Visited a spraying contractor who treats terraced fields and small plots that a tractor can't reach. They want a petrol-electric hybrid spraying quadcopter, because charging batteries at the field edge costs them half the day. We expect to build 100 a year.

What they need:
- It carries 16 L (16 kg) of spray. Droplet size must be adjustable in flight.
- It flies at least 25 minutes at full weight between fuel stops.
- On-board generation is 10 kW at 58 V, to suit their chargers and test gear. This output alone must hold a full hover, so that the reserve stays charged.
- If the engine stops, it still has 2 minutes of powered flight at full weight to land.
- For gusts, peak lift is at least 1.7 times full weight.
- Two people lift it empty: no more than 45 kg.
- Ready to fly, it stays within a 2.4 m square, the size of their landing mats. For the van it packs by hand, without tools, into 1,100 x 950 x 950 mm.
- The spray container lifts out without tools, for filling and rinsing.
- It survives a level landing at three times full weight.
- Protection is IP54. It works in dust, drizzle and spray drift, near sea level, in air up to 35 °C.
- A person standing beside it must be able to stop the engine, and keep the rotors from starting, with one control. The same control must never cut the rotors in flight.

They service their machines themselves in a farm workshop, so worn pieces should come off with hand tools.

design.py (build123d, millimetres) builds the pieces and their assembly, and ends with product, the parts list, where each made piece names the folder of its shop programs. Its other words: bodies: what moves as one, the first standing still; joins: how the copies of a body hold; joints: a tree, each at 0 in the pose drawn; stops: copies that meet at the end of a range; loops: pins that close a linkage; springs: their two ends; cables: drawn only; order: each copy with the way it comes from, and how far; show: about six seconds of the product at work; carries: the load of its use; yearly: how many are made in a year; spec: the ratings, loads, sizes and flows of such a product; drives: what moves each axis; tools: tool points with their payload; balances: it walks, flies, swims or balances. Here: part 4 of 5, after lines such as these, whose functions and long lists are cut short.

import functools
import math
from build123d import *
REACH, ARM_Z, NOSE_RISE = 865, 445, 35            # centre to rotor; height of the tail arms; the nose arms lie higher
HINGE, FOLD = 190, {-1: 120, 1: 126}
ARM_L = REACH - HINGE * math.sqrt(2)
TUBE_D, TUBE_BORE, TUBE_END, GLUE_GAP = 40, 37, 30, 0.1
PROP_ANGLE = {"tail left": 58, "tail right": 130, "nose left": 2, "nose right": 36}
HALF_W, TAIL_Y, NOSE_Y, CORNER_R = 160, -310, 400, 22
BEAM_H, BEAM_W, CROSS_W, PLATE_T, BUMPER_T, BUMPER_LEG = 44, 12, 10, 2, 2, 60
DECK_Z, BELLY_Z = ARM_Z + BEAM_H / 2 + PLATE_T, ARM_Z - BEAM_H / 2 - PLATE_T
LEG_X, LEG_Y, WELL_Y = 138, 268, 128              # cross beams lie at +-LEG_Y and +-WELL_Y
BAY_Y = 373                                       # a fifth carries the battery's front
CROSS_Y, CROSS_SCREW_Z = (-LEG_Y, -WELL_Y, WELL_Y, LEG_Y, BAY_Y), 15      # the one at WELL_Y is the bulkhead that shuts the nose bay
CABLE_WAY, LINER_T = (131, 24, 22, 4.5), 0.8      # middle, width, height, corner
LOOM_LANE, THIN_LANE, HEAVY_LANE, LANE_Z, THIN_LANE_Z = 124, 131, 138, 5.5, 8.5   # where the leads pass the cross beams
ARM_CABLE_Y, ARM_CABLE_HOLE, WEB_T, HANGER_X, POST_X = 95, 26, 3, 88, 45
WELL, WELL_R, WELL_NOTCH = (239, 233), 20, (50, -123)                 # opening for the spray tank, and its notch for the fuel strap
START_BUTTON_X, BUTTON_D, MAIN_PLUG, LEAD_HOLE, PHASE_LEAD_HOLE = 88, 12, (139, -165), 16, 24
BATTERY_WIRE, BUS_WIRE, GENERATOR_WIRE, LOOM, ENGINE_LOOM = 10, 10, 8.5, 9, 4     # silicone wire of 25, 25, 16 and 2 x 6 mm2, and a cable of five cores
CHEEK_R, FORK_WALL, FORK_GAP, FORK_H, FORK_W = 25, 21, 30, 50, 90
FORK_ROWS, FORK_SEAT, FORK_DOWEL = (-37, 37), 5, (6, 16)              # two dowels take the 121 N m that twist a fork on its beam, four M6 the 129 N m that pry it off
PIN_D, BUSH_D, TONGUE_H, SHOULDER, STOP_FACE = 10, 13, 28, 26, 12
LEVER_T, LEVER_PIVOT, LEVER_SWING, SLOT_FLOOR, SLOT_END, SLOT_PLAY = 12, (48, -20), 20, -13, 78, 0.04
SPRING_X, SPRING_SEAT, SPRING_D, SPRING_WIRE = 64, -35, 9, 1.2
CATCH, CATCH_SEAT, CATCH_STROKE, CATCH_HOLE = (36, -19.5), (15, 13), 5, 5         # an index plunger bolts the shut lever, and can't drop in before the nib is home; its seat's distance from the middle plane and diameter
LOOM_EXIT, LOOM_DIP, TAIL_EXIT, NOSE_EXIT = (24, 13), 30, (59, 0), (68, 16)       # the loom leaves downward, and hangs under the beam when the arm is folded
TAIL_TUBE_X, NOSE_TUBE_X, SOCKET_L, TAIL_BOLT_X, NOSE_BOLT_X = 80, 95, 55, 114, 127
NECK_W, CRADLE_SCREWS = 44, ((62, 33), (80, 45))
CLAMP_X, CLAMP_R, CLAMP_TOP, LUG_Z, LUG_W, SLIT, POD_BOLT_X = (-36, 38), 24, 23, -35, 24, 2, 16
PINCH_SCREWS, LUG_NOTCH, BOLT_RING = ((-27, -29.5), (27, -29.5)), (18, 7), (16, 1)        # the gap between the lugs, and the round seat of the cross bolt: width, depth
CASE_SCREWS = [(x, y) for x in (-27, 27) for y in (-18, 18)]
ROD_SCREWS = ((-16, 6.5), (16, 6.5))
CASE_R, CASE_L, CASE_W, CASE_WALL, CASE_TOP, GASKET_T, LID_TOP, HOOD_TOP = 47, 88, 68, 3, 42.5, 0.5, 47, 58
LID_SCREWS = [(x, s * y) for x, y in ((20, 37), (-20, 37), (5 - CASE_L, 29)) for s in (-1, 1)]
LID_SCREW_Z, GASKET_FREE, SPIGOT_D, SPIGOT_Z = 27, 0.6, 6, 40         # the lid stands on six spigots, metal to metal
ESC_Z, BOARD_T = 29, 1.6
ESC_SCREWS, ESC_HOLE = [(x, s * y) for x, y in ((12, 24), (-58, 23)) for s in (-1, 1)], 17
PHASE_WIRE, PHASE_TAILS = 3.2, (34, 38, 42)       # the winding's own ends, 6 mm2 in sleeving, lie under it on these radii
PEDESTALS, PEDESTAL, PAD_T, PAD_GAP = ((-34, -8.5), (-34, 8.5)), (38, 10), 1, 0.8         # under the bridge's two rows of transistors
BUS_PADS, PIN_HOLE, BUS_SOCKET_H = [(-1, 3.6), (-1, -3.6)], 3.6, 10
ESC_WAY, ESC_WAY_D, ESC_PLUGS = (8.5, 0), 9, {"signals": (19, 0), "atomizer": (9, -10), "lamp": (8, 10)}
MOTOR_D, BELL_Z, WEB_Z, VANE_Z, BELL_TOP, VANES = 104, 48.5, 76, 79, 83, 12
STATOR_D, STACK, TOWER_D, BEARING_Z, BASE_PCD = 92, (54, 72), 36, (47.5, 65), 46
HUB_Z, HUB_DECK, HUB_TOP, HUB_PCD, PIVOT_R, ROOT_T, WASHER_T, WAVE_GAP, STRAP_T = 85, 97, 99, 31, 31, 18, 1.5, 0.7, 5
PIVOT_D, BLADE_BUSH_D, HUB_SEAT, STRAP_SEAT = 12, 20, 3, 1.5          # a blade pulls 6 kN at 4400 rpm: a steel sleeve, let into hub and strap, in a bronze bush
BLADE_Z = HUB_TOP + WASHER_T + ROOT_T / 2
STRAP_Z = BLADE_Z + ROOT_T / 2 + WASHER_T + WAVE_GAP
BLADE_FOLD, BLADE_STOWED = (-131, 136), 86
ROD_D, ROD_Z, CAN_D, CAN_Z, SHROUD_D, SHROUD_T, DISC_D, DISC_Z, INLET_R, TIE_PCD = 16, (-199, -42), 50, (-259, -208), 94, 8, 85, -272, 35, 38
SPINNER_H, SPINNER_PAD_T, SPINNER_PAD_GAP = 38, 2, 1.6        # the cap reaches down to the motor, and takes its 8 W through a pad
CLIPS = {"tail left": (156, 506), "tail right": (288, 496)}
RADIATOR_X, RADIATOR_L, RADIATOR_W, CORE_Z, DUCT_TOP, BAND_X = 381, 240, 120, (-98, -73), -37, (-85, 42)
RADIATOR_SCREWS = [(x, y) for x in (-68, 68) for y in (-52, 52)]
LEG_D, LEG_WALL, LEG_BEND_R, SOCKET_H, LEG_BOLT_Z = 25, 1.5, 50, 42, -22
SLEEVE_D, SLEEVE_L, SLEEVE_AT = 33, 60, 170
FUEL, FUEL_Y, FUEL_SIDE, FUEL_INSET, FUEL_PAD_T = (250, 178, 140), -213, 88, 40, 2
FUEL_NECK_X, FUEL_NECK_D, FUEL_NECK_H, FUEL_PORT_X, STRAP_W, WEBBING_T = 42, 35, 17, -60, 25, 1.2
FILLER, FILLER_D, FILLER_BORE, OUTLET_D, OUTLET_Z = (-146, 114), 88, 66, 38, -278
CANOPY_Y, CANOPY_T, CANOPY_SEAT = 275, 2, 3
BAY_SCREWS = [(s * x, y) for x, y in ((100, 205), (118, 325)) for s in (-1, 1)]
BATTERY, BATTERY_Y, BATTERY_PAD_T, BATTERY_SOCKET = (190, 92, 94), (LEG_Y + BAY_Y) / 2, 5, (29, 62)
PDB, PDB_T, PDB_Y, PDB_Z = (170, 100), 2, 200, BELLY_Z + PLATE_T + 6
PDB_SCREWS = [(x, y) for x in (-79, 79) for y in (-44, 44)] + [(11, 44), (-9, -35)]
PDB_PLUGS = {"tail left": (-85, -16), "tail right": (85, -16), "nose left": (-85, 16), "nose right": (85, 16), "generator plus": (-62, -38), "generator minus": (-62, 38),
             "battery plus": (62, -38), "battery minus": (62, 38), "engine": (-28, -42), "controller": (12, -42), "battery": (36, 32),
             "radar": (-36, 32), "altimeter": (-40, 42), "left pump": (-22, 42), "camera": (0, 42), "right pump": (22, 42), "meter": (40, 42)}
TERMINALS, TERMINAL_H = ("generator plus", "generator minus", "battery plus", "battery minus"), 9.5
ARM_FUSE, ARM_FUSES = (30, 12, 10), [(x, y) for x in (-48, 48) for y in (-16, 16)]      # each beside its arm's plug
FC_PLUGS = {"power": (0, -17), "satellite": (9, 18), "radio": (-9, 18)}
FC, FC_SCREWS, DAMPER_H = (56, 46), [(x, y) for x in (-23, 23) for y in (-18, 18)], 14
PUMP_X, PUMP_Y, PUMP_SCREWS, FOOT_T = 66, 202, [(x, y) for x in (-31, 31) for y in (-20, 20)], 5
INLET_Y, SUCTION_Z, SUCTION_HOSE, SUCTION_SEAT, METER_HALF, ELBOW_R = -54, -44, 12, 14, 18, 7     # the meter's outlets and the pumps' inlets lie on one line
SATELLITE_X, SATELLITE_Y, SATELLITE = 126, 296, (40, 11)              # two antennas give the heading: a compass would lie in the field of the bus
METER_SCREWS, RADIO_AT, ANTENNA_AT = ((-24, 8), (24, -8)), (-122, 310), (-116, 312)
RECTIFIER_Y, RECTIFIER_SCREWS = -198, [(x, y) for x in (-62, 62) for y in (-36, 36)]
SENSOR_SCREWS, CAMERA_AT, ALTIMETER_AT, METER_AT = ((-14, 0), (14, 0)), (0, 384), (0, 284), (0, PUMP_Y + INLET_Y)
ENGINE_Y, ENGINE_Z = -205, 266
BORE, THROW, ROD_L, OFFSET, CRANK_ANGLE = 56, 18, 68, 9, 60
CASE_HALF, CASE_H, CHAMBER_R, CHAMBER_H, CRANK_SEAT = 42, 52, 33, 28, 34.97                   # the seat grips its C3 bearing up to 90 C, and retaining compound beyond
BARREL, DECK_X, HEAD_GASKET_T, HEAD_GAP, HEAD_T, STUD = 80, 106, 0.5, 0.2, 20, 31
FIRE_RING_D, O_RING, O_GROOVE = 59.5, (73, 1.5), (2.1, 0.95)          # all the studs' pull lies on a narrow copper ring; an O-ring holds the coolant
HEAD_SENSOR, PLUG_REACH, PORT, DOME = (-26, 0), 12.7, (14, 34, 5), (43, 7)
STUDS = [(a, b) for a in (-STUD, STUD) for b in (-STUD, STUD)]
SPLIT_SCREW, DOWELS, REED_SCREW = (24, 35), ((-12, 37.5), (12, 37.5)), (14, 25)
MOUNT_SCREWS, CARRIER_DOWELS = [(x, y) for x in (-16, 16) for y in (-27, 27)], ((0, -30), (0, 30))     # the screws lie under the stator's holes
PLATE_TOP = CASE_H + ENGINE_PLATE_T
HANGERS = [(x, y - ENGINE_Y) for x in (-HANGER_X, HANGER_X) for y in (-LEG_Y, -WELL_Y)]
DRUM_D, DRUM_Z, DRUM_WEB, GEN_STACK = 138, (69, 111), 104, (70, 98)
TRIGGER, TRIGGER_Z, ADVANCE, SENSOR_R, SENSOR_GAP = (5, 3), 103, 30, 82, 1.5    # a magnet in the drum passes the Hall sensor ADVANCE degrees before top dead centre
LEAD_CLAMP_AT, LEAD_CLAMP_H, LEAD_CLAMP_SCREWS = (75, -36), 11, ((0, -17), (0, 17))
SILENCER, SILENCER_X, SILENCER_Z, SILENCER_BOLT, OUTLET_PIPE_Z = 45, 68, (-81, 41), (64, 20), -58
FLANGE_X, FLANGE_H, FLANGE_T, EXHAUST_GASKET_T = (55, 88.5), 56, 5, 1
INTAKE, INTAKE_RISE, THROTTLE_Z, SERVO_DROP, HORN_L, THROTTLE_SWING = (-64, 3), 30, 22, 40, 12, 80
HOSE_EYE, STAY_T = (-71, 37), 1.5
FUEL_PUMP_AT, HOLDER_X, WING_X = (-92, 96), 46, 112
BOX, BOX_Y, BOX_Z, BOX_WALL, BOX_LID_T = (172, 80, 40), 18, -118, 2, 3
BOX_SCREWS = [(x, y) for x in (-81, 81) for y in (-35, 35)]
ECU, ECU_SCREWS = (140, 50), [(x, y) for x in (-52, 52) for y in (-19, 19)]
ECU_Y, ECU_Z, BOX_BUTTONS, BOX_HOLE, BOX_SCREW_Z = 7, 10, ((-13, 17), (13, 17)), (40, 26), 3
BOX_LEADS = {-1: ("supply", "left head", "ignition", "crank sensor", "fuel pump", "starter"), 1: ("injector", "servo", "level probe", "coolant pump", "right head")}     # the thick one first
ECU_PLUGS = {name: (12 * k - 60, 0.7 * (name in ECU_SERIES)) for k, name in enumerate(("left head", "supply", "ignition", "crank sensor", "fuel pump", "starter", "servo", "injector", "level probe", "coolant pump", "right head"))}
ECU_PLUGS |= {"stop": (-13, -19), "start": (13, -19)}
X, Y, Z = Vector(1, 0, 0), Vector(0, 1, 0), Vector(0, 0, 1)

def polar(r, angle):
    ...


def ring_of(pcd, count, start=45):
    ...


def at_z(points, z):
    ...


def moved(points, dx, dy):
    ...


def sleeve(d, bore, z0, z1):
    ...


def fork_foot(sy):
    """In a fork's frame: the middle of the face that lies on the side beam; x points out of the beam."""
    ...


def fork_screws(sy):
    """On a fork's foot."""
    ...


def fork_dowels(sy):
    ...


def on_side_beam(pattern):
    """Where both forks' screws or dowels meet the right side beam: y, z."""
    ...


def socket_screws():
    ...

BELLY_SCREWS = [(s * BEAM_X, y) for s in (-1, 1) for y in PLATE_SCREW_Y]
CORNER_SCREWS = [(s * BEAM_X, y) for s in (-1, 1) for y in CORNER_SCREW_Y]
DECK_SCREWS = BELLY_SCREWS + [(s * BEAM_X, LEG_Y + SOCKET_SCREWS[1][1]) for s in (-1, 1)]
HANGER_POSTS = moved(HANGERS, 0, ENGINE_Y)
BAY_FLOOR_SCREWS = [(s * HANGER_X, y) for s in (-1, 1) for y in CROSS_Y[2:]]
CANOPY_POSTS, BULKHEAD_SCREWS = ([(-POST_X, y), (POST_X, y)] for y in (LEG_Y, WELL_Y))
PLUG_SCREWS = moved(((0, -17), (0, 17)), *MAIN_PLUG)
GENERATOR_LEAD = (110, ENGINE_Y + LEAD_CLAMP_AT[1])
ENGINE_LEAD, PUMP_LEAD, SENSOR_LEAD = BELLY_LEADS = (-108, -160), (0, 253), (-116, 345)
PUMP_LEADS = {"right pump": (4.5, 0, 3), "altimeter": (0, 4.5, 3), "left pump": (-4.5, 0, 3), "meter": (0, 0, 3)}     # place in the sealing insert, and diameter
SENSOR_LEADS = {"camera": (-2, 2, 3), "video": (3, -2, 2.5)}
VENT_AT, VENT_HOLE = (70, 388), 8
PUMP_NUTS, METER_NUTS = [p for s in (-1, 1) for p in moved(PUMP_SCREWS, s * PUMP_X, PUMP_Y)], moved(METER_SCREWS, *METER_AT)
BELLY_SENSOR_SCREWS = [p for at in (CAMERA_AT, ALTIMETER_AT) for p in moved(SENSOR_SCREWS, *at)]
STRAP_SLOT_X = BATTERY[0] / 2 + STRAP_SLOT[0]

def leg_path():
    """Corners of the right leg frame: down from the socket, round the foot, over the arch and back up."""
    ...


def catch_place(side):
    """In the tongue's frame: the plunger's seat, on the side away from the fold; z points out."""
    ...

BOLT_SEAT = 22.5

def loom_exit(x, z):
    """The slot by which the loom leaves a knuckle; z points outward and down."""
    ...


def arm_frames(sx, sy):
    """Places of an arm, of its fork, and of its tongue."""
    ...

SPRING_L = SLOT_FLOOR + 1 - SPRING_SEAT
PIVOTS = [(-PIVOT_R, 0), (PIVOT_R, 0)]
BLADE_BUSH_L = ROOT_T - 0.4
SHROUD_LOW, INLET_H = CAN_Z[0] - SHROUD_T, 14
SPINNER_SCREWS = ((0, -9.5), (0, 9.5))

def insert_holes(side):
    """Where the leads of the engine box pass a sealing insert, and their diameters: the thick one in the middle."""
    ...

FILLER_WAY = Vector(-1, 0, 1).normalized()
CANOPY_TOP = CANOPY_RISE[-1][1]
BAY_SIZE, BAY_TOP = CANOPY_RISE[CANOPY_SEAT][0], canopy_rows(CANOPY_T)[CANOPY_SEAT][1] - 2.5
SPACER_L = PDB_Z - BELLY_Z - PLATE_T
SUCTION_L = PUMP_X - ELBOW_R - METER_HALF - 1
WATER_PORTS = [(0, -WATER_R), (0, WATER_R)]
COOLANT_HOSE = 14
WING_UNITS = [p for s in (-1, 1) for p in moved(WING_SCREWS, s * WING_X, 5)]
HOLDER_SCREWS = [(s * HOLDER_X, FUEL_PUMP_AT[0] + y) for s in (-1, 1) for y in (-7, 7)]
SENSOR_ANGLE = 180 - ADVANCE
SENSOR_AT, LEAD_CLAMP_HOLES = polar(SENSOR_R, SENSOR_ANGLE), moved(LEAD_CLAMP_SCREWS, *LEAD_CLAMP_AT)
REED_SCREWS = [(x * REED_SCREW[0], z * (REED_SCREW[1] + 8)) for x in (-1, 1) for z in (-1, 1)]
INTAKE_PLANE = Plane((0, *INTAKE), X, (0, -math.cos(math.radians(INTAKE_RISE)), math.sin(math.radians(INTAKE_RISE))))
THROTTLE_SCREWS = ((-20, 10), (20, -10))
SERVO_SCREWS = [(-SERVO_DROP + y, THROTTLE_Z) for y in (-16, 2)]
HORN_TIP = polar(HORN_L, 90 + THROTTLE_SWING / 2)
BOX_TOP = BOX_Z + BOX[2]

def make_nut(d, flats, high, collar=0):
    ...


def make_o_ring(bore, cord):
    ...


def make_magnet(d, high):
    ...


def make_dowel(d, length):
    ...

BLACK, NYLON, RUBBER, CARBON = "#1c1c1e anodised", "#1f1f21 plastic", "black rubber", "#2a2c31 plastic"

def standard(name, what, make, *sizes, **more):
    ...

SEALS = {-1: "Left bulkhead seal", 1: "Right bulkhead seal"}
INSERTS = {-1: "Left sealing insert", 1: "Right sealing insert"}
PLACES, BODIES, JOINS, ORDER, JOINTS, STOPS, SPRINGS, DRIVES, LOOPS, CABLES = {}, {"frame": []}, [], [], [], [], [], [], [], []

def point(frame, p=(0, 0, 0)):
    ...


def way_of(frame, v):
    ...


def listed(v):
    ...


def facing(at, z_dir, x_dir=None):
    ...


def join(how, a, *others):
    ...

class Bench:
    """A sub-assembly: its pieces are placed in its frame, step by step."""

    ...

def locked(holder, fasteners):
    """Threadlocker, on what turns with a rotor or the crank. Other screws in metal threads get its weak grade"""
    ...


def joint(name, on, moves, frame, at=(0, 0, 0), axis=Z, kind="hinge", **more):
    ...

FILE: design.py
def build_frame():
    main, middle = Bench(), Pos(0, 0, ARM_Z)
    belly, floor = main.put("Belly plate", Pos(0, 0, BELLY_Z)), BELLY_Z + PLATE_T
    main.grommet(belly, LEAD_HOLE, PLATE_T, 1.5, (*ENGINE_LEAD, floor), Z)
    for piece, at in (("Pump lead insert", PUMP_LEAD), ("Camera lead insert", SENSOR_LEAD), ("Bay vent", VENT_AT)):
        join("press", belly, main.put(piece, Pos(*at, floor), travel=10))
    join("press", belly, *main.each("Strap seal", [Pos(s * STRAP_SLOT_X, BATTERY_Y, floor) * Rot(0, 0, 90 - 90 * s) for s in (-1, 1)], travel=10))
    main.grommet(belly, PHASE_LEAD_HOLE, PLATE_T, 1.5, (*GENERATOR_LEAD, floor), Z)
    main.clinch_nuts(belly, 4, at_z(PUMP_NUTS, floor), Z)
    main.clinch_nuts(belly, 3, at_z(METER_NUTS, floor), Z)
    join("glue", belly, main.put("Well trim", Pos(0, 0, BELLY_Z)))
    ladder = Bench("ladder", middle)
    ladder.put("Right side beam")
    open_y = [y for y in CROSS_Y if y != WELL_Y]
    beams = ladder.each("Cross beam", [Pos(0, y) for y in open_y], -X, 40)
    bulkhead = ladder.put("Bulkhead", Pos(0, WELL_Y), -X, 40)                                      # it, the nose bumper, both plates and the bay's wall are bedded in sealant round the bay
    ladder.put("Left side beam", way=-X)
    for s, beam in ((1, "Right side beam-1"), (-1, "Left side beam-1")):
        for y in (-ARM_CABLE_Y, ARM_CABLE_Y):
            ladder.grommet(beam, ARM_CABLE_HOLE, WEB_T, 1, (s * (HALF_W - WEB_T), y, 0), X * -s)
        dowel = standard("Dowel {}x{}".format(*FORK_DOWEL), "ISO2338 {}x{}".format(*FORK_DOWEL), make_dowel, *FORK_DOWEL)
        join("press", beam, *ladder.each(dowel, [facing((s * (HALF_W - FORK_DOWEL[1] / 2), y, z), X * s) for y, z in on_side_beam(fork_dowels)], X * s, 20))
        join("press", bulkhead, ladder.put(SEALS[s], Pos(s * CABLE_WAY[0], WELL_Y), -Y, 14))
    for beam, y in zip(beams[1:], open_y[1:]):
        join("press", beam, *ladder.each("Cable way liner", [Pos(s * CABLE_WAY[0], y) for s in (-1, 1) if s < 0 or y != BAY_Y], -Y, 14))
    tail = Bench("tail bumper", middle * Pos(0, TAIL_Y))
    tail.put("Tail bumper")
    tail.button("Green", (START_BUTTON_X, 0, 2), BUMPER_T)
    ladder.take(tail, -Y)
    nose = Bench("nose bumper", middle * Pos(0, NOSE_Y) * Rot(0, 0, 180))
    nose.put("Nose bumper")
    nose.put("Radar", facing((0, 0, 0), Y, X), -Y)
    nose.screws("Button", 3, 8, [(x, BUMPER_T, z) for x, z in SENSOR_SCREWS], -Y)
    ladder.take(nose, Y)
    for s in (-1, 1):
        ladder.screws("Button", 4, 20, [(s * HALF_W, y, t * CROSS_SCREW_Z) for y in CROSS_Y for t in (-1, 1)], X * -s)
    main.take(ladder)
    main.screws("Button", 4, 10, at_z(BELLY_SCREWS, BELLY_Z), Z)
    main.screws("Button", 5, 10, at_z(BAY_FLOOR_SCREWS, BELLY_Z), Z)
    main.put("Generator controller", Pos(0, RECTIFIER_Y, floor))
    main.screws("Button", 4, 10, at_z(moved(RECTIFIER_SCREWS, 0, RECTIFIER_Y), BELLY_Z), Z)
    for piece, at in (("Radar", ALTIMETER_AT), ("Camera", CAMERA_AT)):
        main.put(piece, Pos(*at, BELLY_Z), -Z, 90)
    main.screws("Button", 3, 8, at_z(BELLY_SENSOR_SCREWS, floor), -Z)

    boards = Bench("boards", Pos(0, PDB_Y, PDB_Z))
    join("solder", boards.put("Power board"), *boards.each("Arm fuse", [Pos(*p, PDB_T) for p in ARM_FUSES]))
    boards.each("Damper", [Pos(*p, PDB_T) for p in FC_SCREWS])
    boards.screws("Button", 3, 6, at_z(FC_SCREWS, 0), Z)
    boards.put("Flight controller", Pos(0, 0, PDB_T + DAMPER_H))
    boards.screws("Button", 3, 6, at_z(FC_SCREWS, PDB_T + DAMPER_H + BOARD_T), -Z)
    boards.each("Board spacer", [Pos(*p, -SPACER_L) for p in PDB_SCREWS], -Z)
    boards.screws("Button", 3, 6, at_z(PDB_SCREWS, PDB_T), -Z)
    main.take(boards)
    main.lock_nuts(3, at_z(moved(PDB_SCREWS, 0, PDB_Y), BELLY_Z), -Z)
    meter = main.put("Flow meter", Pos(*METER_AT, BELLY_Z), -Z, 90)
    main.screws("Button", 3, 10, at_z(METER_NUTS, BELLY_Z - FOOT_T), Z)
    for s in (-1, 1):                             # each pump is lifted beside its place, and slides into its hose
        start = facing((s * (METER_HALF + 0.5), METER_AT[1], BELLY_Z + SUCTION_Z), X * s, -Z)
        hose = main.put("Suction hose", start, X * s, 20)
        join("clamp", hose, *main.each("Suction clamp", [start * Pos(0, 0, z) for z in (2, SUCTION_L - 8)], X * s, 45))
        pump = Bench(f"{'right' if s > 0 else 'left'} spray pump", Pos(s * PUMP_X, PUMP_Y, BELLY_Z))
        case, elbow = pump.put("Spray pump"), pump.put("Inlet elbow", Pos(0, INLET_Y, SUCTION_Z) * Rot(0, 90 + 90 * s, 0), -Y, 20)
        join("press", elbow, case, hose)
        join("press", meter, hose)
        main.take(pump, path=[listed(X * s * 18), listed(Z * -90)])
    main.screws("Button", 4, 10, at_z(PUMP_NUTS, BELLY_Z - FOOT_T), Z)
    join("glue", belly, main.put("Radio receiver", Pos(*RADIO_AT, floor)), main.put("Battery pad", Pos(0, BATTERY_Y, floor)))
    main.put("Antenna", Pos(*ANTENNA_AT, BELLY_Z), -Z, 20)

    deck = Bench("deck")
    deck.put("Deck", Pos(0, 0, DECK_Z - PLATE_T))
    deck.clinch_nuts("Deck-1", 3, at_z(BAY_SCREWS, DECK_Z - PLATE_T), -Z)
    deck.put("Main plug", Pos(*MAIN_PLUG, DECK_Z))
    deck.screws("Button", 3, 8, at_z(PLUG_SCREWS, DECK_Z - PLATE_T), Z)
    join("glue", "Deck-1", deck.put("Fuel pad", Pos(0, FUEL_Y, DECK_Z)))
    main.take(deck)
    main.screws("Button", 4, 10, at_z(DECK_SCREWS + BULKHEAD_SCREWS, DECK_Z), -Z)
    main.each("Corner plate", [Pos(0, 0, DECK_Z), Pos(0, 0, DECK_Z + PLATE_T) * Rot(0, 180, 0)])
    main.screws("Button", 4, 12, at_z(CORNER_SCREWS, DECK_Z + PLATE_T), -Z)
    wall = main.put("Bay wall", Pos(0, CANOPY_Y))
    main.screws("Button", 3, 8, at_z(BAY_SCREWS, DECK_Z + 4), -Z)
    join("glue", wall, main.put("Bay gasket", Pos(0, CANOPY_Y, BAY_TOP)), *main.each("Satellite receiver", [Pos(s * SATELLITE_X, SATELLITE_Y, BAY_TOP) for s in (-1, 1)]))
    main.each("Canopy post", [Pos(*p, DECK_Z) for p in CANOPY_POSTS])
    main.each("Hanger post", [facing((*p, BELLY_Z), -Z) for p in HANGER_POSTS], -Z)
    main.each("Isolator", [Pos(*p, ENGINE_Z + PLATE_TOP) for p in HANGER_POSTS], -Z)
    main.each("Leg socket", [Pos(sx * LEG_X, sy * LEG_Y, BELLY_Z) * Rot(0, 0, 90 - 90 * sx) for sx in (-1, 1) for sy in (-1, 1)], -Z)
    main.screws("Cap", 4, 14, at_z(socket_screws(), BELLY_Z - 4), Z)
    return main


def build_legs(main):
    path = leg_path()
    for sx in (1, -1):
        leg = Bench(f"leg {'right' if sx > 0 else 'left'}", Rot(0, 0, 90 - 90 * sx))
        tube = leg.put("Leg frame")
        near, far = (path[2], path[3]), (path[5], path[6])
        for a, b in (near, far):
            a, b = (Vector(p.X, sx * p.Y, p.Z) for p in (a, b))
            join("glue", tube, leg.put("Leg sleeve", facing(a + (b - a).normalized() * SLEEVE_AT, b - a), along=tube))
        main.take(leg, -Z)
        for sy in (-1, 1):
            main.bolt(5, 40, (sx * LEG_X, sy * LEG_Y, BELLY_Z + LEG_BOLT_Z), Y * -sy, 31)


ENGINE = Pos(0, ENGINE_Y, ENGINE_Z)
THROAT = ENGINE * INTAKE_PLANE.location
CYLINDERS = {"right": Pos(0, 0, OFFSET), "left": Pos(0, 0, -OFFSET) * Rot(0, 180, 0)}
HEAD_TOP = DECK_X + HEAD_GAP + HEAD_T
SENSOR_PLACE = Pos(*SENSOR_AT, PLATE_TOP) * Rot(0, 0, SENSOR_ANGLE + 180)
BOX_AT = ENGINE * Pos(0, BOX_Y, BOX_Z)


def insert_place(side):
    return facing((side * BOX_HOLE[0], BOX[1] / 2, BOX_HOLE[1]), Y, X)


def build_engine(main):
    engine = Bench("engine", ENGINE)
    px, py = polar(THROW, CRANK_ANGLE)
    stroke, swing = px + math.sqrt(ROD_L ** 2 - py ** 2), -math.degrees(math.asin(py / ROD_L))
    turns = {"right": Pos(0, 0, OFFSET), "left": Pos(0, 0, -OFFSET) * Rot(0, 0, 180)}
    crank = engine.copy("Crankshaft", Rot(0, 0, CRANK_ANGLE), "crank")
    engine.step([crank] + [engine.copy(piece, t * Pos(px, py) * Rot(0, 0, swing), f"{side} rod") for side, t in turns.items() for piece in ("Connecting rod", "Big end bearing")])
    joint("crank", "frame", "crank", ENGINE)
    halves = []
    for s, flip in ((1, Location()), (-1, Rot(0, 180, 0))):                                        # each half takes its bearing on the press; a sleeve through the seal's seat then drives the inner ring onto the crank
        case = Bench(f"{'upper' if s > 0 else 'lower'} crankcase", ENGINE * flip)
        halves.append(case.put("Crankcase half"))
        outer, inner = case.bearing(6003, Pos(0, 0, CHAMBER_H), -Z, "frame", "crank")
        engine.take(case, Z * s, 130)                                                              # the split, the cylinders' feet and the reed plate get liquid gasket
        if s > 0:
            join("press", halves[0], *engine.each(standard("Dowel 4x12", "ISO2338 4x12", make_dowel, 4, 12), [Pos(*p, -6) for p in DOWELS], -Z))
        join("press", inner, crank)
        join("press", halves[-1], outer, engine.put("Crank seal", flip * Pos(0, 0, CASE_H - 7), Z * s, 80))
    for s in (1, -1):
        engine.screws("Cap", 5, 55, [(s * SPLIT_SCREW[0], t * SPLIT_SCREW[1], s * (CASE_H - 6)) for t in (-1, 1)], Z * -s)
    for side, s in (("right", 1), ("left", -1)):
        at, body, barrel = turns[side] * Pos(stroke, 0), f"{side} piston", CYLINDERS[side]
        piston, _ = engine.step([engine.copy("Piston", at, body), engine.copy("Piston ring", at * facing((0, 0, 0), X), body)], X * s)
        join("press", piston, engine.put("Gudgeon pin", at, Z, 60, body))                          # a push fit between the kit's two circlips
        joint(f"{side} big end", "crank", f"{side} rod", ENGINE * turns[side], (px, py, 0))
        joint(body, "frame", body, ENGINE * at, axis=X, kind="slide")
        LOOPS.append({"between": [f"{side} rod", body], "at": listed(point(ENGINE * at)), "axis": [0, 0, 1]})
        lined = Bench(f"{side} cylinder", ENGINE * barrel)
        join("press", lined.put("Cylinder"), lined.put("Cylinder liner", way=X, travel=70))
        engine.take(lined, X * s, 80)
        engine.put("Head gasket", barrel * facing((DECK_X, 0, 0), X, Y), X * s)
        engine.put(standard("Head O-ring", "ORING {}x{}".format(*O_RING), make_o_ring, *O_RING, material="rubber FKM"), barrel * facing((DECK_X + (HEAD_GAP + O_GROOVE[1]) / 2, 0, 0), X, Y), X * s)
        engine.put("Cylinder head", barrel * facing((DECK_X + HEAD_GAP, 0, 0), X, Y), X * s)
        top = barrel * facing((HEAD_TOP, 0, 0), X, Y)
        engine.screws("Cap", 5, 95, [point(top, p) for p in STUDS], X * -s)
        plug = engine.put("Spark plug", top, X * s)
        engine.each("Hose barb", [top * Pos(*p) for p in WATER_PORTS], X * s)
        engine.put("Head sensor", top * Pos(*HEAD_SENSOR), X * s)
        join("press", plug, engine.put("Plug cap", top * Rot(0, 0, -90), X * s))

    join("press", halves[0], *engine.each(standard("Dowel 4x16", "ISO2338 4x16", make_dowel, 4, 16), [Pos(*p, CASE_H - 6) for p in CARRIER_DOWELS]))
    plate = Bench("engine plate", ENGINE)
    plate.put("Engine plate", Pos(0, 0, CASE_H))
    plate.put("Coolant pump", Pos(WING_X, 5, PLATE_TOP))
    plate.put("Ignition module", Pos(-WING_X, 5, PLATE_TOP))
    plate.put("Crank sensor", SENSOR_PLACE)
    plate.screws("Button", 4, 10, at_z(WING_UNITS + [SENSOR_AT], CASE_H), Z)
    pump = Bench("fuel pump", ENGINE * Pos(0, *FUEL_PUMP_AT))
    can = pump.put("Fuel pump")
    for s in (1, -1):
        join("press", pump.put("Pump sleeve", facing((0, 0, 0), X * s), X * s), can, pump.put("Pump holder", Rot(0, 0, 90 - 90 * s), X * s))
    plate.take(pump)
    plate.screws("Tapping", 3.9, 16, at_z(HOLDER_SCREWS, CASE_H), Z)
    engine.take(plate)
    carrier = engine.put("Stator carrier", travel=80)
    engine.screws("Cap", 5, 20, at_z(MOUNT_SCREWS, PLATE_TOP + 5), -Z)
    core, _ = engine.step([engine.copy("Generator stator"), engine.copy("Generator winding")])
    join("glue", core, carrier)                   # epoxy for 180 C, as on the magnets
    engine.put("Lead clamp", Pos(*LEAD_CLAMP_AT, PLATE_TOP))
    engine.screws("Cap", 3, 16, at_z(LEAD_CLAMP_HOLES, PLATE_TOP + LEAD_CLAMP_H), -Z)
    engine.put("Drum key", Rot(0, 0, CRANK_ANGLE), Vector(polar(1, CRANK_ANGLE)), 10, "crank")
    drum = Bench("drum", ENGINE * Rot(0, 0, CRANK_ANGLE), "crank")
    shell, magnets = drum.put("Generator drum"), drum.put("Generator magnets", way=-Z)
    trigger = standard("Trigger magnet", "MAGNET {}x{}".format(*TRIGGER), make_magnet, *TRIGGER)   # a grade for 150 C
    join("glue", shell, magnets, *(drum.put(trigger, facing((s * (DRUM_D / 2 - TRIGGER[1] - 0.1), 0, TRIGGER_Z), X * s), X * s, 10) for s in (-1, 1)))
    engine.take(drum)
    engine.put(standard("Washer M10", "ISO7089 M10", sleeve, 20, 10.5, 0, 2), Pos(0, 0, DRUM_Z[1]), body="crank")
    locked(crank, [engine.put(standard("Nut M10x1", "ISO4032 M10x1", make_nut, 10, 16, 8.4), Pos(0, 0, DRUM_Z[1] + 2), body="crank")])
    # The pistons drive the crank; the generator only starts it, and then loads it
    DRIVES.append({"joint": "crank", "by": [core, magnets], "rated": 14, "peak": 17, "speed": 7500 * 6, "brake": False})

    engine.put("Reed valve", way=-Y, travel=20)
    engine.put("Intake", way=-Y)
    engine.screws("Cap", 4, 14, [(x, -CASE_HALF - 8, z) for x, z in REED_SCREWS], Y)
    throat = Bench("throttle", THROAT)
    shaft, output = Pos(0, 0, THROTTLE_Z), Pos(0, -SERVO_DROP, THROTTLE_Z)
    throat.step([throat.copy("Throttle body"), throat.copy("Butterfly", shaft, "butterfly")])
    servo = throat.step([throat.copy("Servo", output), throat.copy("Servo horn", output, "servo horn")], -X)
    stay = throat.put("Hose stay", facing((15, 0, 0), X, Y), X)
    throat.screws("Button", 3, 10, [(15 + STAY_T, y, z) for y, z in SERVO_SCREWS], -X)
    throat.grommet(stay, 9, STAY_T + 1, 1.4, (15 + STAY_T, *HOSE_EYE), X)
    throat.put("Throttle link", shaft * facing((-27.1, *HORN_TIP), -X, Z), -X, body="throttle link")
    for at, body in ((shaft, "butterfly"), (output, "servo horn")):
        throat.put("Link screw", at * facing((-27, *HORN_TIP), -X), -X, 20, body)
    engine.take(throat, INTAKE_PLANE.z_dir)
    engine.screws("Cap", 4, 12, [INTAKE_PLANE.from_local_coords((*p, 5)) for p in THROTTLE_SCREWS], -INTAKE_PLANE.z_dir)
    # The filter's rubber neck is stretched on and banded
    join("press", "Throttle body-1", engine.step([engine.copy(p, INTAKE_PLANE.location) for p in ("Air filter", "Filter cap")], INTAKE_PLANE.z_dir)[0])
    joint("throttle", "frame", "servo horn", THROAT * output, axis=-X, range=[0, THROTTLE_SWING])
    joint("butterfly", "frame", "butterfly", THROAT * shaft, axis=-X)
    joint("throttle link", "servo horn", "throttle link", THROAT * output, (-28, *HORN_TIP), -X)
    LOOPS.append({"between": ["throttle link", "butterfly"], "at": listed(point(THROAT * shaft, (-28, *HORN_TIP))), "axis": [-1, 0, 0]})
    DRIVES.append({"joint": "throttle", "by": servo, "rated": 0.25, "peak": 0.6, "speed": 400, "brake": False})

    main.take(engine, -Z, 300)
    under = Bench(None, ENGINE)
    under.screws("Button", 6, 12, at_z(HANGERS, CASE_H), Z)
    for side, s in (("Right", 1), ("Left", -1)):
        port = CYLINDERS[side.lower()] * facing((0, -BARREL / 2, 0), -Y, X)
        under.put("Exhaust gasket", port, -Y, 20)
        can = Bench(f"{side.lower()} silencer", ENGINE * Pos(s * SILENCER_X, -BARREL / 2 - EXHAUST_GASKET_T - FLANGE_T - SILENCER / 2))
        bolts = [(s * (SILENCER_BOLT[0] - SILENCER_X), SILENCER / 2, s * OFFSET + t * SILENCER_BOLT[1]) for t in (-1, 1)]
        join("weld", can.put(f"{side} silencer"), *can.each("Silencer sleeve", [facing(p, -Y) for p in bolts], -Y), can.put("Exhaust pipe", facing((0, -SILENCER / 2, OUTLET_PIPE_Z), -Y), -Y),
             can.put("Exhaust flange", can.frame.inverse() * ENGINE * port * Pos(0, 0, EXHAUST_GASKET_T), Y),
             can.put("Silencer end", Pos(0, 0, SILENCER_Z[1])), can.put("Silencer end", Pos(0, 0, SILENCER_Z[0] - 1), -Z))
        under.take(can, -Z, 150)
        main.screws("Cap", 5, 16, [point(can.frame, p) for p in bolts], Y)
    under.each("Box spacer", [Pos(*p) for p in MOUNT_SCREWS], -Z)
    under.put("Engine box lid", Pos(0, BOX_Y, BOX_TOP), -Z)
    under.screws("Cap", 5, 35, at_z(MOUNT_SCREWS, BOX_TOP), Z)
    box = Bench("engine box", BOX_AT)
    shell = box.put("Engine box")
    join("press", shell, *(box.put(piece, insert_place(s), Y, 10) for s, piece in INSERTS.items()))
    for colour, (x, z) in zip(("Red", "Green"), BOX_BUTTONS):
        box.button(colour, (x, -BOX[1] / 2, z), BOX_WALL)
    box.put("Engine controller", Pos(0, ECU_Y, ECU_Z))
    box.screws("Button", 3, 6, at_z(moved(ECU_SCREWS, 0, ECU_Y), ECU_Z + BOARD_T), -Z)
    box.put("Engine box gasket", Pos(0, 0, BOX[2] - GASKET_T))
    under.take(box, -Z)
    under.screws("Cap", 3, 40, at_z(moved(BOX_SCREWS, 0, BOX_Y), BOX_Z + BOX_SCREW_Z), Z)


ARMS = {"tail right": (1, -1), "tail left": (-1, -1), "nose right": (1, 1), "nose left": (-1, 1)}
FORKS = dict(zip(ARMS, ("Mirrored fork", "Fork", "Nose fork", "Mirrored nose fork")))


def pod_frame(name):
    sx, sy = ARMS[name]
    return arm_frames(sx, sy)[0] * Pos(ARM_L, 0, NOSE_RISE * (sy > 0))


def stowed(name):
    """The turns that lay both blades back along their arm."""
    sx, sy = ARMS[name]
    aim = math.degrees(math.atan2(sy, sx)) + 90 + (23 * sx if sy < 0 else 0)
    return {f"{name} rotor": round((aim - PROP_ANGLE[name]) * sx * sy % 360), f"{name} blade 1": -BLADE_STOWED * sx * sy, f"{name} blade 2": BLADE_STOWED * sx * sy}


def build_motor(name, pod):
    """Stator and bell on the lid of the controller's case."""
    rotor, spin = f"{name} rotor", ARMS[name][0] * ARMS[name][1]
    motor = Bench(f"{name} motor", pod.frame, pod.body)
    base = motor.put("Motor base")
    rings = [motor.bearing(6001, Pos(0, 0, BEARING_Z[0]), -Z, pod.body, rotor)]
    motor.put("Bearing spacer", Pos(0, 0, BEARING_Z[0] + 8), body=rotor)
    rings.append(motor.bearing(6001, Pos(0, 0, BEARING_Z[1]), Z, pod.body, rotor))
    core, _ = motor.step([motor.copy("Rotor stator"), motor.copy("Rotor winding")])
    join("glue", core, base)
    plug = motor.put("Phase plug", way=-Z, travel=20)
    bell = Bench(f"{name} bell", Pos(pod.frame.position) * Rot(0, 0, PROP_ANGLE[name]), rotor)
    cup, magnets, shaft = bell.put("Bell"), bell.put("Rotor magnets", way=-Z), bell.put("Rotor shaft")
    join("glue", cup, magnets)
    join("press", cup, shaft)
    motor.put("Shaft spacer", Pos(0, 0, BEARING_Z[1] + 8), body=rotor)
    motor.take(bell)
    for outer, inner in rings:
        join("press", outer, base)
        join("press", inner, shaft)
    locked(shaft, motor.thin_nuts(10, [(0, 0, BEARING_Z[0])], -Z, rotor))
    join("glue", motor.put("Case lid", way=-Z), plug)
    motor.screws("Button", 4, 10, at_z(ring_of(BASE_PCD, 4), CASE_TOP + GASKET_T), Z)
    pod.take(motor)
    for s in (-1, 1):
        pod.screws("Cap", 3, 20, [(x, y, LID_SCREW_Z) for x, y in LID_SCREWS if s * y > 0], Z, path=[[0, 0, -28], listed(way_of(pod.frame, Y * (s * 60)))])
    joint(rotor, pod.body, rotor, pod.frame, (0, 0, 60), Z * spin)
    DRIVES.append({"joint": rotor, "by": [core, magnets], "rated": 6, "peak": 11, "speed": 4400 * 6, "brake": False})

def build_propeller(main, name):
    rotor, spin = f"{name} rotor", ARMS[name][0] * ARMS[name][1]
    prop = Bench(None, Pos(pod_frame(name).position) * Rot(0, 0, PROP_ANGLE[name]), rotor)
    washer, wave = "Blade washer", standard("Wave washer", "DIN137 M12", sleeve, 24, 13, 0, 0.5)
    hand = "CCW" if spin > 0 else "CW"
    prop.put("Bell lid", Pos(0, 0, BELL_TOP))
    hub = prop.put("Hub")
    locked(f"Bell-{len(PLACES['Hub'])}", prop.screws("Cap", 4, 20, at_z(ring_of(HUB_PCD, 4), HUB_DECK), -Z))
    prop.each("Pivot sleeve", [Pos(*p, HUB_TOP - HUB_SEAT) for p in PIVOTS])
    lower = prop.each(washer, [Pos(*p, HUB_TOP) for p in PIVOTS])
    for k, p in enumerate(PIVOTS):
        body = f"{name} blade {k + 1}"
        root = Bench(body, prop.frame * Pos(*p, BLADE_Z) * Rot(0, 0, 180 - 180 * k), body)
        core, blade = root.put(f"{hand} blade core"), root.put(f"{hand} blade")
        join("overmould", blade, core)
        join("press", root.put("Blade bush", Pos(0, 0, -BLADE_BUSH_L / 2)), blade, core)
        prop.take(root)
        joint(body, rotor, body, root.frame, axis=Z * spin, range=list(BLADE_FOLD), holds_by=[lower[k], blade])
    prop.each(washer, [Pos(*p, BLADE_Z + ROOT_T / 2) for p in PIVOTS])
    prop.each(wave, [Pos(*p, STRAP_Z - WAVE_GAP) for p in PIVOTS])                                 # 2.5 high when free: it sets the blade's friction, whatever the screw's torque
    prop.put("Hub strap", Pos(0, 0, STRAP_Z))
    locked(hub, prop.screws("Button", 8, 40, at_z(PIVOTS, STRAP_Z + STRAP_T), -Z))


def build_atomizer(name, pod):
    disc, unit = f"{name} atomizer", Bench(f"{name} atomizer", pod.frame, pod.body)
    unit.put("Atomizer shroud")
    drive = unit.step([unit.copy("Atomizer motor", Pos(0, 0, CAN_Z[0])), unit.copy("Atomizer spindle", Pos(0, 0, CAN_Z[0]), disc)])
    unit.screws("Cap", 3, 10, at_z(SPINNER_SCREWS, SHROUD_LOW + 3.2), Z)
    unit.put("Push-in fitting", Pos(-INLET_R, 0, CAN_Z[0] + INLET_H))
    unit.put("Atomizer pad", Pos(0, 0, CAN_Z[0] + SPINNER_H))
    unit.put("Atomizer can")
    cap = unit.put("Atomizer cap")
    unit.screws("Cap", 3, 60, at_z(ring_of(TIE_PCD, 3, 0), SHROUD_LOW + 3.2), Z)
    unit.put("Spray disc", Pos(0, 0, DISC_Z), -Z, body=disc)
    unit.lock_nuts(4, [(0, 0, DISC_Z - 2)], -Z, disc)
    rod, lead, mount = unit.put("Drop rod"), pod.put("Rod lead sleeve", way=-Z, travel=30), pod.put("Rod mount", way=-Z)
    join("press", lead, mount)
    pod.screws("Cap", 4, 10, at_z(ROD_SCREWS, LUG_Z - 4), Z)
    join("glue", rod, cap, mount)
    pod.take(unit, -Z)
    joint(disc, pod.body, disc, pod.frame, (0, 0, CAN_Z[0] + 4))
    DRIVES.append({"joint": disc, "by": drive, "rated": 0.03, "peak": 0.07, "speed": 16000 * 6, "brake": False})


def loom_outlet(name):
    """In the arm's frame, on the side that it folds to."""
    sx, sy = ARMS[name]
    slot = loom_exit(*(NOSE_EXIT if sy > 0 else TAIL_EXIT))
    return facing(slot.origin, (0, -sx * sy * slot.z_dir.Y, slot.z_dir.Z), X)


def build_arm(main, name):
    (sx, sy), body, lock, catch = ARMS[name], f"{name} arm", f"{name} lock", f"{name} catch"
    frame, base, tongue = arm_frames(sx, sy)
    nose, side = sy > 0, "Right" if sx > 0 else "Left"
    hinge, foot = Bench(None, base), Bench(None, base * fork_foot(sy))
    cheeks = hinge.put(FORKS[name], way=way_of(fork_foot(sy), X))
    foot.screws("Cap", 6, 16, [(FORK_SEAT, sx * p.Y, p.Z) for p in fork_screws(sy)], -X)

    arm, root = Bench(body, frame, body), Bench(f"{name} root", tongue, body)
    knuckle = root.put(f"{side} {'nose' if nose else 'tail'} knuckle", tongue.inverse() * frame)
    join("press", knuckle, *(root.put("Fold bush", facing((0, 0, s * TONGUE_H / 2), Z * s), Z * s) for s in (-1, 1)))
    spring = root.put("Lock spring", Pos(SPRING_X, 0, SPRING_SEAT), -Z)
    pivot = (LEVER_PIVOT[0], 0, LEVER_PIVOT[1])
    lever = root.put("Lock lever", Pos(*pivot), -Z, body=lock)
    entry = Y * (-sx * sy)
    join("press", knuckle, root.put(standard("Dowel 4x28", "ISO2338 4x28", make_dowel, 4, 28), facing(Vector(pivot) - Y * 14, Y), entry))
    seat = catch_place(sx * sy)
    plunger = root.step([root.copy("Catch body", seat.location), root.copy("Catch pin", seat.location, catch)], seat.z_dir, 25)
    arm.take(root)
    rise, outlet = NOSE_RISE * nose, loom_outlet(name)
    join("press", knuckle, arm.put("Loom liner", outlet, way_of(outlet, Z), 16))
    tube = arm.put("Nose arm tube" if nose else "Tail arm tube", Pos(0, 0, rise), X, 80)
    join("glue", knuckle, tube)
    if nose:
        arm.bolt(4, 50, (NOSE_BOLT_X, 0, rise), Y * sx, NECK_W)
        arm.put("Cradle", way=Vector(-1, 0, 2).normalized())
        for s in (-1, 1):
            arm.screws("Button", 4, 8, [(x, s * (NECK_W / 2 + 2.5), z) for x, z in CRADLE_SCREWS], Y * -s)
        cooler = Bench(f"{name} radiator", frame * Pos(RADIATOR_X, 0, rise), body)
        cooler.put("Radiator")
        duct = cooler.put("Radiator duct")
        cooler.screws("Button", 4, 10, at_z(RADIATOR_SCREWS, CORE_Z[1] + 3), -Z)
        arm.take(cooler, -Z)
        for x in BAND_X:
            # Drawn tight through its ball lock
            join("tie", arm.put("Duct band", Pos(RADIATOR_X + x, 0, rise) * Rot(0, 0, 90 + 90 * sx), in_place="tied"), tube, duct)
    else:
        arm.bolt(4, 55, (TAIL_BOLT_X, 0, 0), -Z, 2 * BOLT_SEAT)
        for x in CLIPS[name]:
            join("glue", tube, arm.put("Hose clip", Pos(x, 0), X, ARM_L + 50 - x))

    pod = Bench(f"{name} pod", pod_frame(name), body)
    clamp = pod.put("Pod clamp")
    case = pod.put("Controller case")
    pod.screws("Button", 4, 8, at_z(CASE_SCREWS, CLAMP_TOP + CASE_WALL), -Z)
    pod.grommet(case, ESC_HOLE, CLAMP_TOP + CASE_WALL - TUBE_D / 2 - 0.2, 1, (0, 0, CLAMP_TOP + CASE_WALL), Z)
    join("glue", case, *pod.each("Thermal pad", [Pos(*p, ESC_Z - PAD_GAP) for p in PEDESTALS]))
    arm.take(pod, X, 130)
    end = Bench(None, pod.frame, body)
    end.steps = arm.steps
    end.bolt(4, 55, (POD_BOLT_X, 0, 0), Y * (-sx * sy), 2 * (CLAMP_R - BOLT_RING[1]))
    end.screws("Cap", 4, 20, [(x, -LUG_W / 2, z) for x, z in PINCH_SCREWS], Y)
    join("clamp", clamp, tube)
    lamp = Bench(f"{name} lamp", pod.frame * facing((CLAMP_X[1], 0, 0), X), body)
    join("glue", lamp.put("Lamp lens"), lamp.put("Arm lamp", way=-Z), clamp)
    end.take(lamp, X, 30)
    # The pod is still open: the leads are drawn up through its floor and plugged in as the board goes on
    board = Bench(f"{name} board", pod.frame, body)
    join("solder", board.put("Rotor controller", Pos(0, 0, ESC_Z)), board.put("Phase socket"), board.put("Bus socket", way=-Z))
    if not nose:
        build_atomizer(name, end)
    end.take(board)
    end.screws("Button", 3, 6, at_z(ESC_SCREWS, ESC_Z + BOARD_T), -Z)
    end.put("Case gasket", Pos(0, 0, CASE_TOP))
    build_motor(name, end)

    main.take(arm, way_of(tongue, X), 80)
    hinge.put("Fold pin", travel=80)
    hinge.lock_nuts(8, [(0, 0, -FORK_H / 2)], -Z)
    other = name.replace("nose", "tail") if nose else name.replace("tail", "nose")
    first = {catch: CATCH_STROKE, lock: LEVER_SWING, **stowed(name), **stowed(other)}
    if not nose:
        first |= {f"{other} catch": CATCH_STROKE, f"{other} lock": LEVER_SWING, f"{other} fold": FOLD[1]}
    joint(f"{name} fold", "frame", body, base, axis=Z * (-sx * sy), range=[0, FOLD[sy]], after=first, holds_by=[lever, cheeks])
    joint(lock, body, lock, tongue, pivot, -Y, range=[0, LEVER_SWING], after={catch: CATCH_STROKE})
    joint(catch, body, catch, tongue, seat.origin, seat.z_dir, "slide", range=[0, CATCH_STROKE], holds_by=plunger)
    STOPS.extend({"joint": f"{name} fold", "at": a, "between": [knuckle, cheeks]} for a in (0, FOLD[sy]))
    STOPS.extend({"joint": lock, "at": a, "between": [lever, stop]} for a, stop in ((0, cheeks), (LEVER_SWING, knuckle)))
    STOPS.extend({"joint": catch, "at": a, "between": plunger} for a in (0, CATCH_STROKE))
    SPRINGS.append({"copy": spring, "from": [lock, listed(point(tongue, (SPRING_X, 0, SPRING_SEAT)))], "to": [body, listed(point(tongue, (SPRING_X, 0, SPRING_SEAT + SPRING_L)))]})


FUEL_TANK, BATTERY_AT = Pos(0, FUEL_Y, DECK_Z + FUEL_PAD_T), Pos(0, BATTERY_Y, BELLY_Z + PLATE_T + BATTERY_PAD_T)


def build_tanks(main):
    fuel = Bench("fuel tank", FUEL_TANK)
    tank = fuel.put("Fuel tank")
    join("press", tank, fuel.put("Fuel pickup", Pos(FUEL_PORT_X, 0, FUEL[2]), travel=150))
    fuel.screw_on("Fuel cap", Pos(FUEL_NECK_X, 0, FUEL[2] + FUEL_NECK_H), Z)
    main.take(fuel)
    join("tie", main.put("Fuel strap", in_place="tied"), tank, "Belly plate-1")                    # this strap and the battery's close by buckle and hook-and-loop
    battery = main.put("Battery", BATTERY_AT, travel=130)
    join("press", battery, main.put("Battery plug", BATTERY_AT, X, 13))                            # its sprung contacts grip
    join("tie", main.put("Battery strap", Pos(0, BATTERY_Y, BELLY_Z), in_place="tied"), battery, "Belly plate-1")
    main.put("Canopy", Pos(0, CANOPY_Y), travel=100)
    main.screws("Button", 4, 8, at_z(CANOPY_POSTS, CANOPY_TOP), -Z)
    spray = Bench("spray tank", Pos(0, 0, DECK_Z), "spray tank")
    spray.put("Spray tank")
    spray.screw_on("Outlet valve", Pos(0, 0, OUTLET_Z), -Z, 44)
    spray.screw_on("Filler cap", facing((FILLER[0], 0, FILLER[1]), FILLER_WAY, Y.cross(FILLER_WAY)), FILLER_WAY)
    main.take(spray, Z, 500)
    joint("tank lift", "frame", "spray tank", spray.frame, kind="slide", range=[0, 320], comes_out=True)
    STOPS.append({"joint": "tank lift", "at": 0, "between": ["Spray tank-1", "Deck-1"]})


line = build_frame()
build_engine(line)
build_legs(line)
for arm_name in ARMS:
    build_arm(line, arm_name)
build_tanks(line)
for arm_name in ARMS:
    build_propeller(line, arm_name)


# ---------------------------------------------------------------- cables and hoses
def on(body, frame, *corners):
    return [(body, point(frame, p)) for p in corners]


def cable(d, finish, *corners, radius=None, ends=0):
    """Runs from corner to corner, bent to the radius or as near it as the legs allow, and straight for `ends`. A bare point lies on the frame."""
    bodies, p = zip(*[c if len(tuple(c)) == 2 else ("frame", Vector(c)) for c in corners])
    legs = [b - a for a, b in zip(p, p[1:])]
    turns = [0] + [math.tan(math.radians(u.get_angle(v)) / 2) + 1e-9 for u, v in zip(legs, legs[1:])] + [0]
    room = [leg.length - 1 - ends * (k in (0, len(legs) - 1)) for k, leg in enumerate(legs)]
    through = [(bodies[0], p[0], legs[0])]
    for k in range(1, len(legs)):
        u, v = legs[k - 1].normalized(), legs[k].normalized()
        r = min(radius or 3.3 * d, room[k - 1] / (turns[k - 1] + turns[k]), room[k] / (turns[k] + turns[k + 1]))
        secant = math.hypot(1, turns[k])
        crown = [(bodies[k], p[k] + (v - u) * (r * secant * (secant - 1) / 2 / turns[k]), u + v)]
        through += [(bodies[k], p[k] - u * r * turns[k], u), *crown * (turns[k] > 0.4), (bodies[k], p[k] + v * r * turns[k], v)] if r * turns[k] > 1 else crown
    through.append((bodies[-1], p[-1], legs[-1]))
    CABLES.append({"d": d, "finish": finish, "through": [[body, [round(c, 2) for c in at], listed(way.normalized())] for body, at, way in through]})


RED, BLUE, CLEAR_HOSE, FUEL_HOSE = "#b3202e rubber", "#2636b8 rubber", "clear", "clear"
PDB_TOP, LOW, HIGH = PDB_Z + PDB_T, ARM_Z - LANE_Z, ARM_Z + LANE_Z


def pdb_plug(name, z=PDB_TOP + 7):
    return PDB_PLUGS[name][0], PDB_PLUGS[name][1] + PDB_Y, z


def fc_plug(name, z=PDB_TOP + DAMPER_H + BOARD_T + 4):
    return FC_PLUGS[name][0], FC_PLUGS[name][1] + PDB_Y, z


def wire_arm(name):
    (sx, sy), body = ARMS[name], f"{name} arm"
    arm, pod, side, outlet = arm_frames(sx, sy)[0], pod_frame(name), -sx * sy, loom_outlet(name)
    plug, hole, lane = pdb_plug(name, PDB_TOP + 5), sy * ARM_CABLE_Y, sx * LOOM_LANE
    if sy < 0:
        inside = [plug, (lane, plug[1], LOW), (lane, 60, LOW), (lane, -20, ARM_Z), (lane, hole, ARM_Z)]
        root = [point(outlet, (-6, 0, -2)), (TAIL_TUBE_X + 8, side * -2, 0), (TAIL_BOLT_X - 6, side * -8, 0), (TAIL_BOLT_X + 30, side * -8, 0)]
    else:
        inside = [plug, (lane, plug[1], HIGH), (lane, hole, HIGH)]
        root = [point(outlet, (-6, 0, -2)), (92, 0, NOSE_RISE + 4), (NOSE_BOLT_X + 10, 0, NOSE_RISE + 11)]
    slack = [(sx * 180, hole, ARM_Z - 3), (sx * 190, sy * 112, 402 if sy < 0 else 412), *on(body, arm, point(outlet, (-2, 26, 76)), point(outlet, (-6, 0, 46)))]
    x, top = BUS_PADS[0][0], ESC_Z + BOARD_T
    cable(LOOM, RUBBER, *inside, *slack, *on(body, arm, *root), *on(body, pod, (-70, 0, -12), (x - 1, 0, -12), (x - 1, 0, ESC_Z - BUS_SOCKET_H)))
    lying = LID_TOP + PHASE_WIRE / 2 + 0.1
    for r in PHASE_TAILS:
        cable(PHASE_WIRE, RUBBER, *on(body, pod, (-r, -3.5, lying), *at_z([polar(r + 1, angle) for angle in (200, 230)], lying), (*polar(r, 250), STACK[0] - 3.5)))
    small = {"signals": (2.5, 0, [(-24, 0, -5), (2, 0, 2)]), "lamp": (2, 2.4, [(TUBE_END + 2, 4, 5), (4.6, 4, 5)]), "atomizer": (3, -2.8, [(0, 0, CAN_Z[0] + SPINNER_H), (0, 0, LUG_Z - 8), (0, 0, -TUBE_BORE / 2), (4.6, -2.8, 0)])}
    for socket, (d, y, start) in small.items():
        if socket != "atomizer" or sy < 0:
            (px, py), up = ESC_PLUGS[socket], CASE_TOP - 1
            cable(d, RUBBER, *on(body, pod, *start, (4.6, y, 16), (4.6, y, ESC_Z - 3.5), (ESC_WAY[0] - 1, y, top), (ESC_WAY[0], y, up), (px, py, top + 6)))


def beside_tank(sx, z):
    """From tail to nose. Two heavy leads lie one above the other, and part to let the arms' looms out between them."""
    x, wide = sx * HEAVY_LANE, z + math.copysign(8, z - ARM_Z)
    return [(x, 12 - WELL_Y, z), (x, -ARM_CABLE_Y - 2, wide), (x, ARM_CABLE_Y + 2, wide), (x, WELL_Y - 12, z), (x, WELL_Y + 9, z)]


def terminal(name, d):
    """A lug on a screw terminal of the power board, reached from the side."""
    x, y, z = pdb_plug(name, PDB_TOP + TERMINAL_H + d / 2)
    return [(x + math.copysign(18, x), y, z), (x, y, z)]


def wire_bay():
    top, x = DECK_Z - 7, HEAVY_LANE
    near, far = pdb_plug("battery plus")[1], pdb_plug("battery minus")[1]
    cable(BUS_WIRE, RED, (-70, -186, LOW), (-x, -186, HIGH), *beside_tank(-1, HIGH), (-x, near, top - 1), (-112, near, top - 1), *terminal("generator plus", BUS_WIRE))
    cable(BUS_WIRE, RUBBER, (-70, -204, LOW - 4), (-x, -204, LOW - 2), *beside_tank(-1, LOW), (-x, far, LOW), *terminal("generator minus", BUS_WIRE))
    post = MAIN_PLUG[1] + 12
    plus, minus, signals = (point(BATTERY_AT, (BATTERY[0] / 2 + dx, BATTERY_SOCKET[0] + dy, BATTERY_SOCKET[1] - 10)) for dx, dy in ((9, 6), (9, -6), (3, -12)))
    cable(BATTERY_WIRE, RED, (x, post, LOW), *beside_tank(1, LOW), (x, 290, LOW), (plus.X + 8, plus.Y, LOW - 6), plus)
    cable(BATTERY_WIRE, RED, (x, post, HIGH), *beside_tank(1, HIGH), (x, near, top - 1), (112, near, top - 1), *terminal("battery plus", BATTERY_WIRE))
    cable(BATTERY_WIRE, RUBBER, minus, (minus.X + 4, minus.Y - 3, ARM_Z), (LOOM_LANE + 2, 300, HIGH), (LOOM_LANE + 2, far, HIGH), *terminal("battery minus", BATTERY_WIRE))
    cable(2.5, RUBBER, signals, (signals.X + 1, signals.Y - 3, LOW), (LOOM_LANE - 2, 290, LOW - 2), (LOOM_LANE - 2, 254, LOW - 2), (90, 254, top - 4), pdb_plug("battery", top - 2), pdb_plug("battery"))
    cable(3, RUBBER, fc_plug("power"), fc_plug("power", top + 3), pdb_plug("controller", top + 3), pdb_plug("controller"))
    rear, z = SATELLITE_Y - SATELLITE[0] / 2, BAY_TOP + 4
    cable(3, RUBBER, fc_plug("satellite"), fc_plug("satellite", z - 10), (-SATELLITE_X - 2, rear - 26, z), (-SATELLITE_X - 2, rear, z))
    cable(3, RUBBER, *[(s * (SATELLITE_X - 2), rear - back, z) for s, back in ((-1, 0), (-1, 18), (1, 18), (1, 0))])
    cable(3, RUBBER, fc_plug("radio"), fc_plug("radio", top + 3), (-124, 230, top), (-124, 250, HIGH), (-124, 276, LOW), (RADIO_AT[0], RADIO_AT[1] - 24, LOW - 6))
    cable(3, RUBBER, pdb_plug("radar"), pdb_plug("radar", top - 4), (-132, 244, top - 6), (-132, 262, HIGH), (-132, 389, HIGH), (0, 387, ARM_Z), (0, NOSE_Y, ARM_Z))
    (x, y), (u, v) = ((SENSOR_LEAD[0] + dx, SENSOR_LEAD[1] + dy) for dx, dy, _ in SENSOR_LEADS.values())
    cable(3, RUBBER, pdb_plug("camera"), pdb_plug("camera", top + 2), (-138, 238, top + 2), (-138, 256, HIGH), (-138, y, ARM_Z), (x, y, HIGH - 4), (x, y, BELLY_Z - 16), (-70, CAMERA_AT[1], BELLY_Z - 16),
          (-42, CAMERA_AT[1], BELLY_Z - 16))
    cable(2.5, RUBBER, (u, RADIO_AT[1] + 24, LOW - 5), (u, v, LOW - 5), (u, v, BELLY_Z - 12), (-70, CAMERA_AT[1] - 6, BELLY_Z - 12), (-42, CAMERA_AT[1] - 6, BELLY_Z - 12))
    y, low = PUMP_LEAD[1], BELLY_Z - 14
    ends = {f"{side} pump": (low - 24, [(s * 16, y + 22, low - 24), (s * PUMP_X, y + 26, low - 18), (s * PUMP_X, PUMP_Y + 58, low - 18)]) for side, s in (("left", -1), ("right", 1))}
    ends |= {"altimeter": (low, [(0, ALTIMETER_AT[1] - 21, low)]), "meter": (low - 4, [(0, METER_AT[1] + 11, low - 4)])}
    for name, (z, end) in ends.items():
        dx, dy, d = PUMP_LEADS[name]
        cable(d, RUBBER, pdb_plug(name), pdb_plug(name, top - 6), (dx, y + dy, top - 6), (dx, y + dy, z), *end)


def from_box(name):
    """From a socket of the engine controller out through its hole in a sealing insert."""
    (x, y), side = ECU_PLUGS[name], -1 if name in BOX_LEADS[-1] else 1
    u, v, _ = insert_holes(side)[name]
    inside, outside = (point(insert_place(side), (u, v, z)) for z in (-12, 20 + v))
    return on("frame", BOX_AT, (x, ECU_Y + y, ECU_Z + BOARD_T + 5), (x, ECU_Y + y, inside.Z + 3), inside, outside)


def wire_engine():
    gx, gy = GENERATOR_LEAD
    lying = ENGINE_Z + PLATE_TOP + GENERATOR_WIRE / 2
    for k, (dx, dy) in zip((1, 0, -1), ((5, 3), (-4, 2), (1.5, -5.5))):
        y = gy + k * (GENERATOR_WIRE + 0.1)
        cable(GENERATOR_WIRE, RUBBER, (34, y, ENGINE_Z + GEN_STACK[0] - 3.5 - GENERATOR_WIRE / 2), (56, y, lying), (gx + dx + 3, y, lying), (gx + dx, gy + dy, 385), (gx + dx, gy + dy, ARM_Z + 6 + dx / 2), (70, gy + 18 + 12 * k, ARM_Z - 3))
    ex, ey = ENGINE_LEAD
    lane = ARM_Z + THIN_LANE_Z
    cable(ENGINE_LOOM, RUBBER, *from_box("supply"), (-124, -138, 250), (-122, -150, 350), (ex - 2, ey + 2, 395), (ex - 2, ey + 2, lane - 2), (-THIN_LANE + 1, ey + 14, lane), (-THIN_LANE, -WELL_Y, lane), (-THIN_LANE, WELL_Y + 12, lane),
          (-118, 150, DECK_Z - 8), pdb_plug("engine", DECK_Z - 10), pdb_plug("engine"))
    cable(2.5, RUBBER, *from_box("starter"), (-119, -136, 250), (-118, -148, 350), (ex + 2, ey - 2, 395), (ex + 2, ey - 2, LOW - 4), (-70, ey - 6, LOW - 4))
    cable(2.5, RUBBER, *from_box("ignition"), (-128, -140, 250), (-126, -150, 340), (-118, -170, 340))
    cable(2.5, RUBBER, *from_box("crank sensor"), (-116, -133, 250), (-112, -134, 330), (-96, -139, 338), point(ENGINE * SENSOR_PLACE, (-6, 0, 12)))
    cable(2.5, RUBBER, *from_box("fuel pump"), (-122, -132, 250), (-112, -140, 365), (-76, -200, 382), (-60, -275, 390), (-14, -290, 390), (-14, -294, 379))
    cable(2.5, RUBBER, *from_box("coolant pump"), (124, -138, 250), (128, -150, 328), (122, -172, 328))
    cable(2.5, RUBBER, *from_box("servo"), (24, -130, 197), (-3, -160, 197), (-3, -300, 197), point(THROAT, (0, -SERVO_DROP - 23, THROTTLE_Z - 3)))
    cable(4, RUBBER, *from_box("injector"), (36, -134, 202), (3, -162, 202), (3, -262, 202), *on("frame", THROAT, (21, -46, 11.5), (21, 20, 12.5), (6.5, 20, 14)))
    x, y = 19, WELL_NOTCH[1] + 1.8
    cable(2.5, RUBBER, *from_box("level probe"), (x + 8, y, 300), (x, y, 400), (x, y, 485), (-55, y + 5, 575), (FUEL_PORT_X, -165, 622), (FUEL_PORT_X, FUEL_Y + 7, 622))
    for side, s in (("right", 1), ("left", -1)):
        tip = point(ENGINE * CYLINDERS[side], (HEAD_TOP + 12, HEAD_SENSOR[0], 0))
        cable(2.5, RUBBER, *from_box(f"{side} head"), (s * 120, -150, 186), (s * 150, tip.Y, 205), (s * 150, tip.Y, tip.Z), tip)
    for name, (x, z) in zip(("stop", "start"), BOX_BUTTONS):
        y = ECU_Y + ECU_PLUGS[name][1]
        cable(2, RUBBER, *on("frame", BOX_AT, (x, 18 - BOX[1] / 2, z), (x, y - 10, z + 6), (x, y, z + 6), (x, y, ECU_Z + BOARD_T + 5)))
    cable(2.5, RUBBER, (START_BUTTON_X, TAIL_Y + 18, ARM_Z + 2), (START_BUTTON_X - 2, -LEG_Y - 15, ARM_Z + 2), (60, -LEG_Y - 8, LOW), (55, RECTIFIER_Y - 44, LOW))
    boot = HEAD_TOP + 22
    cable(5, RUBBER, (-122, -170, 332), (-135, -148, 332), (-boot, -148, ENGINE_Z - OFFSET), (-boot, ENGINE_Y + 21, ENGINE_Z - OFFSET))
    cable(5, RUBBER, (-102, -170, 343), (-102, -146, 343), (-110, -142, 300), (0, -150, 296), (boot, -150, ENGINE_Z + OFFSET), (boot, ENGINE_Y + 21, ENGINE_Z + OFFSET))


def coolant_hose(*corners):
    """With a clamp crimped on it over the barb at each end."""
    cable(COOLANT_HOSE, BLUE, *corners, radius=70, ends=8)
    through = CABLES[-1]["through"]
    for (body, at, way), s in ((through[0], 1), (through[-1], -1)):
        inward = Vector(way) * s
        through.insert(s, [body, listed(Vector(at) + inward * 4), way])
        Bench(body=body).put("Hose clamp", facing(Vector(at) + inward, inward), inward, 18)
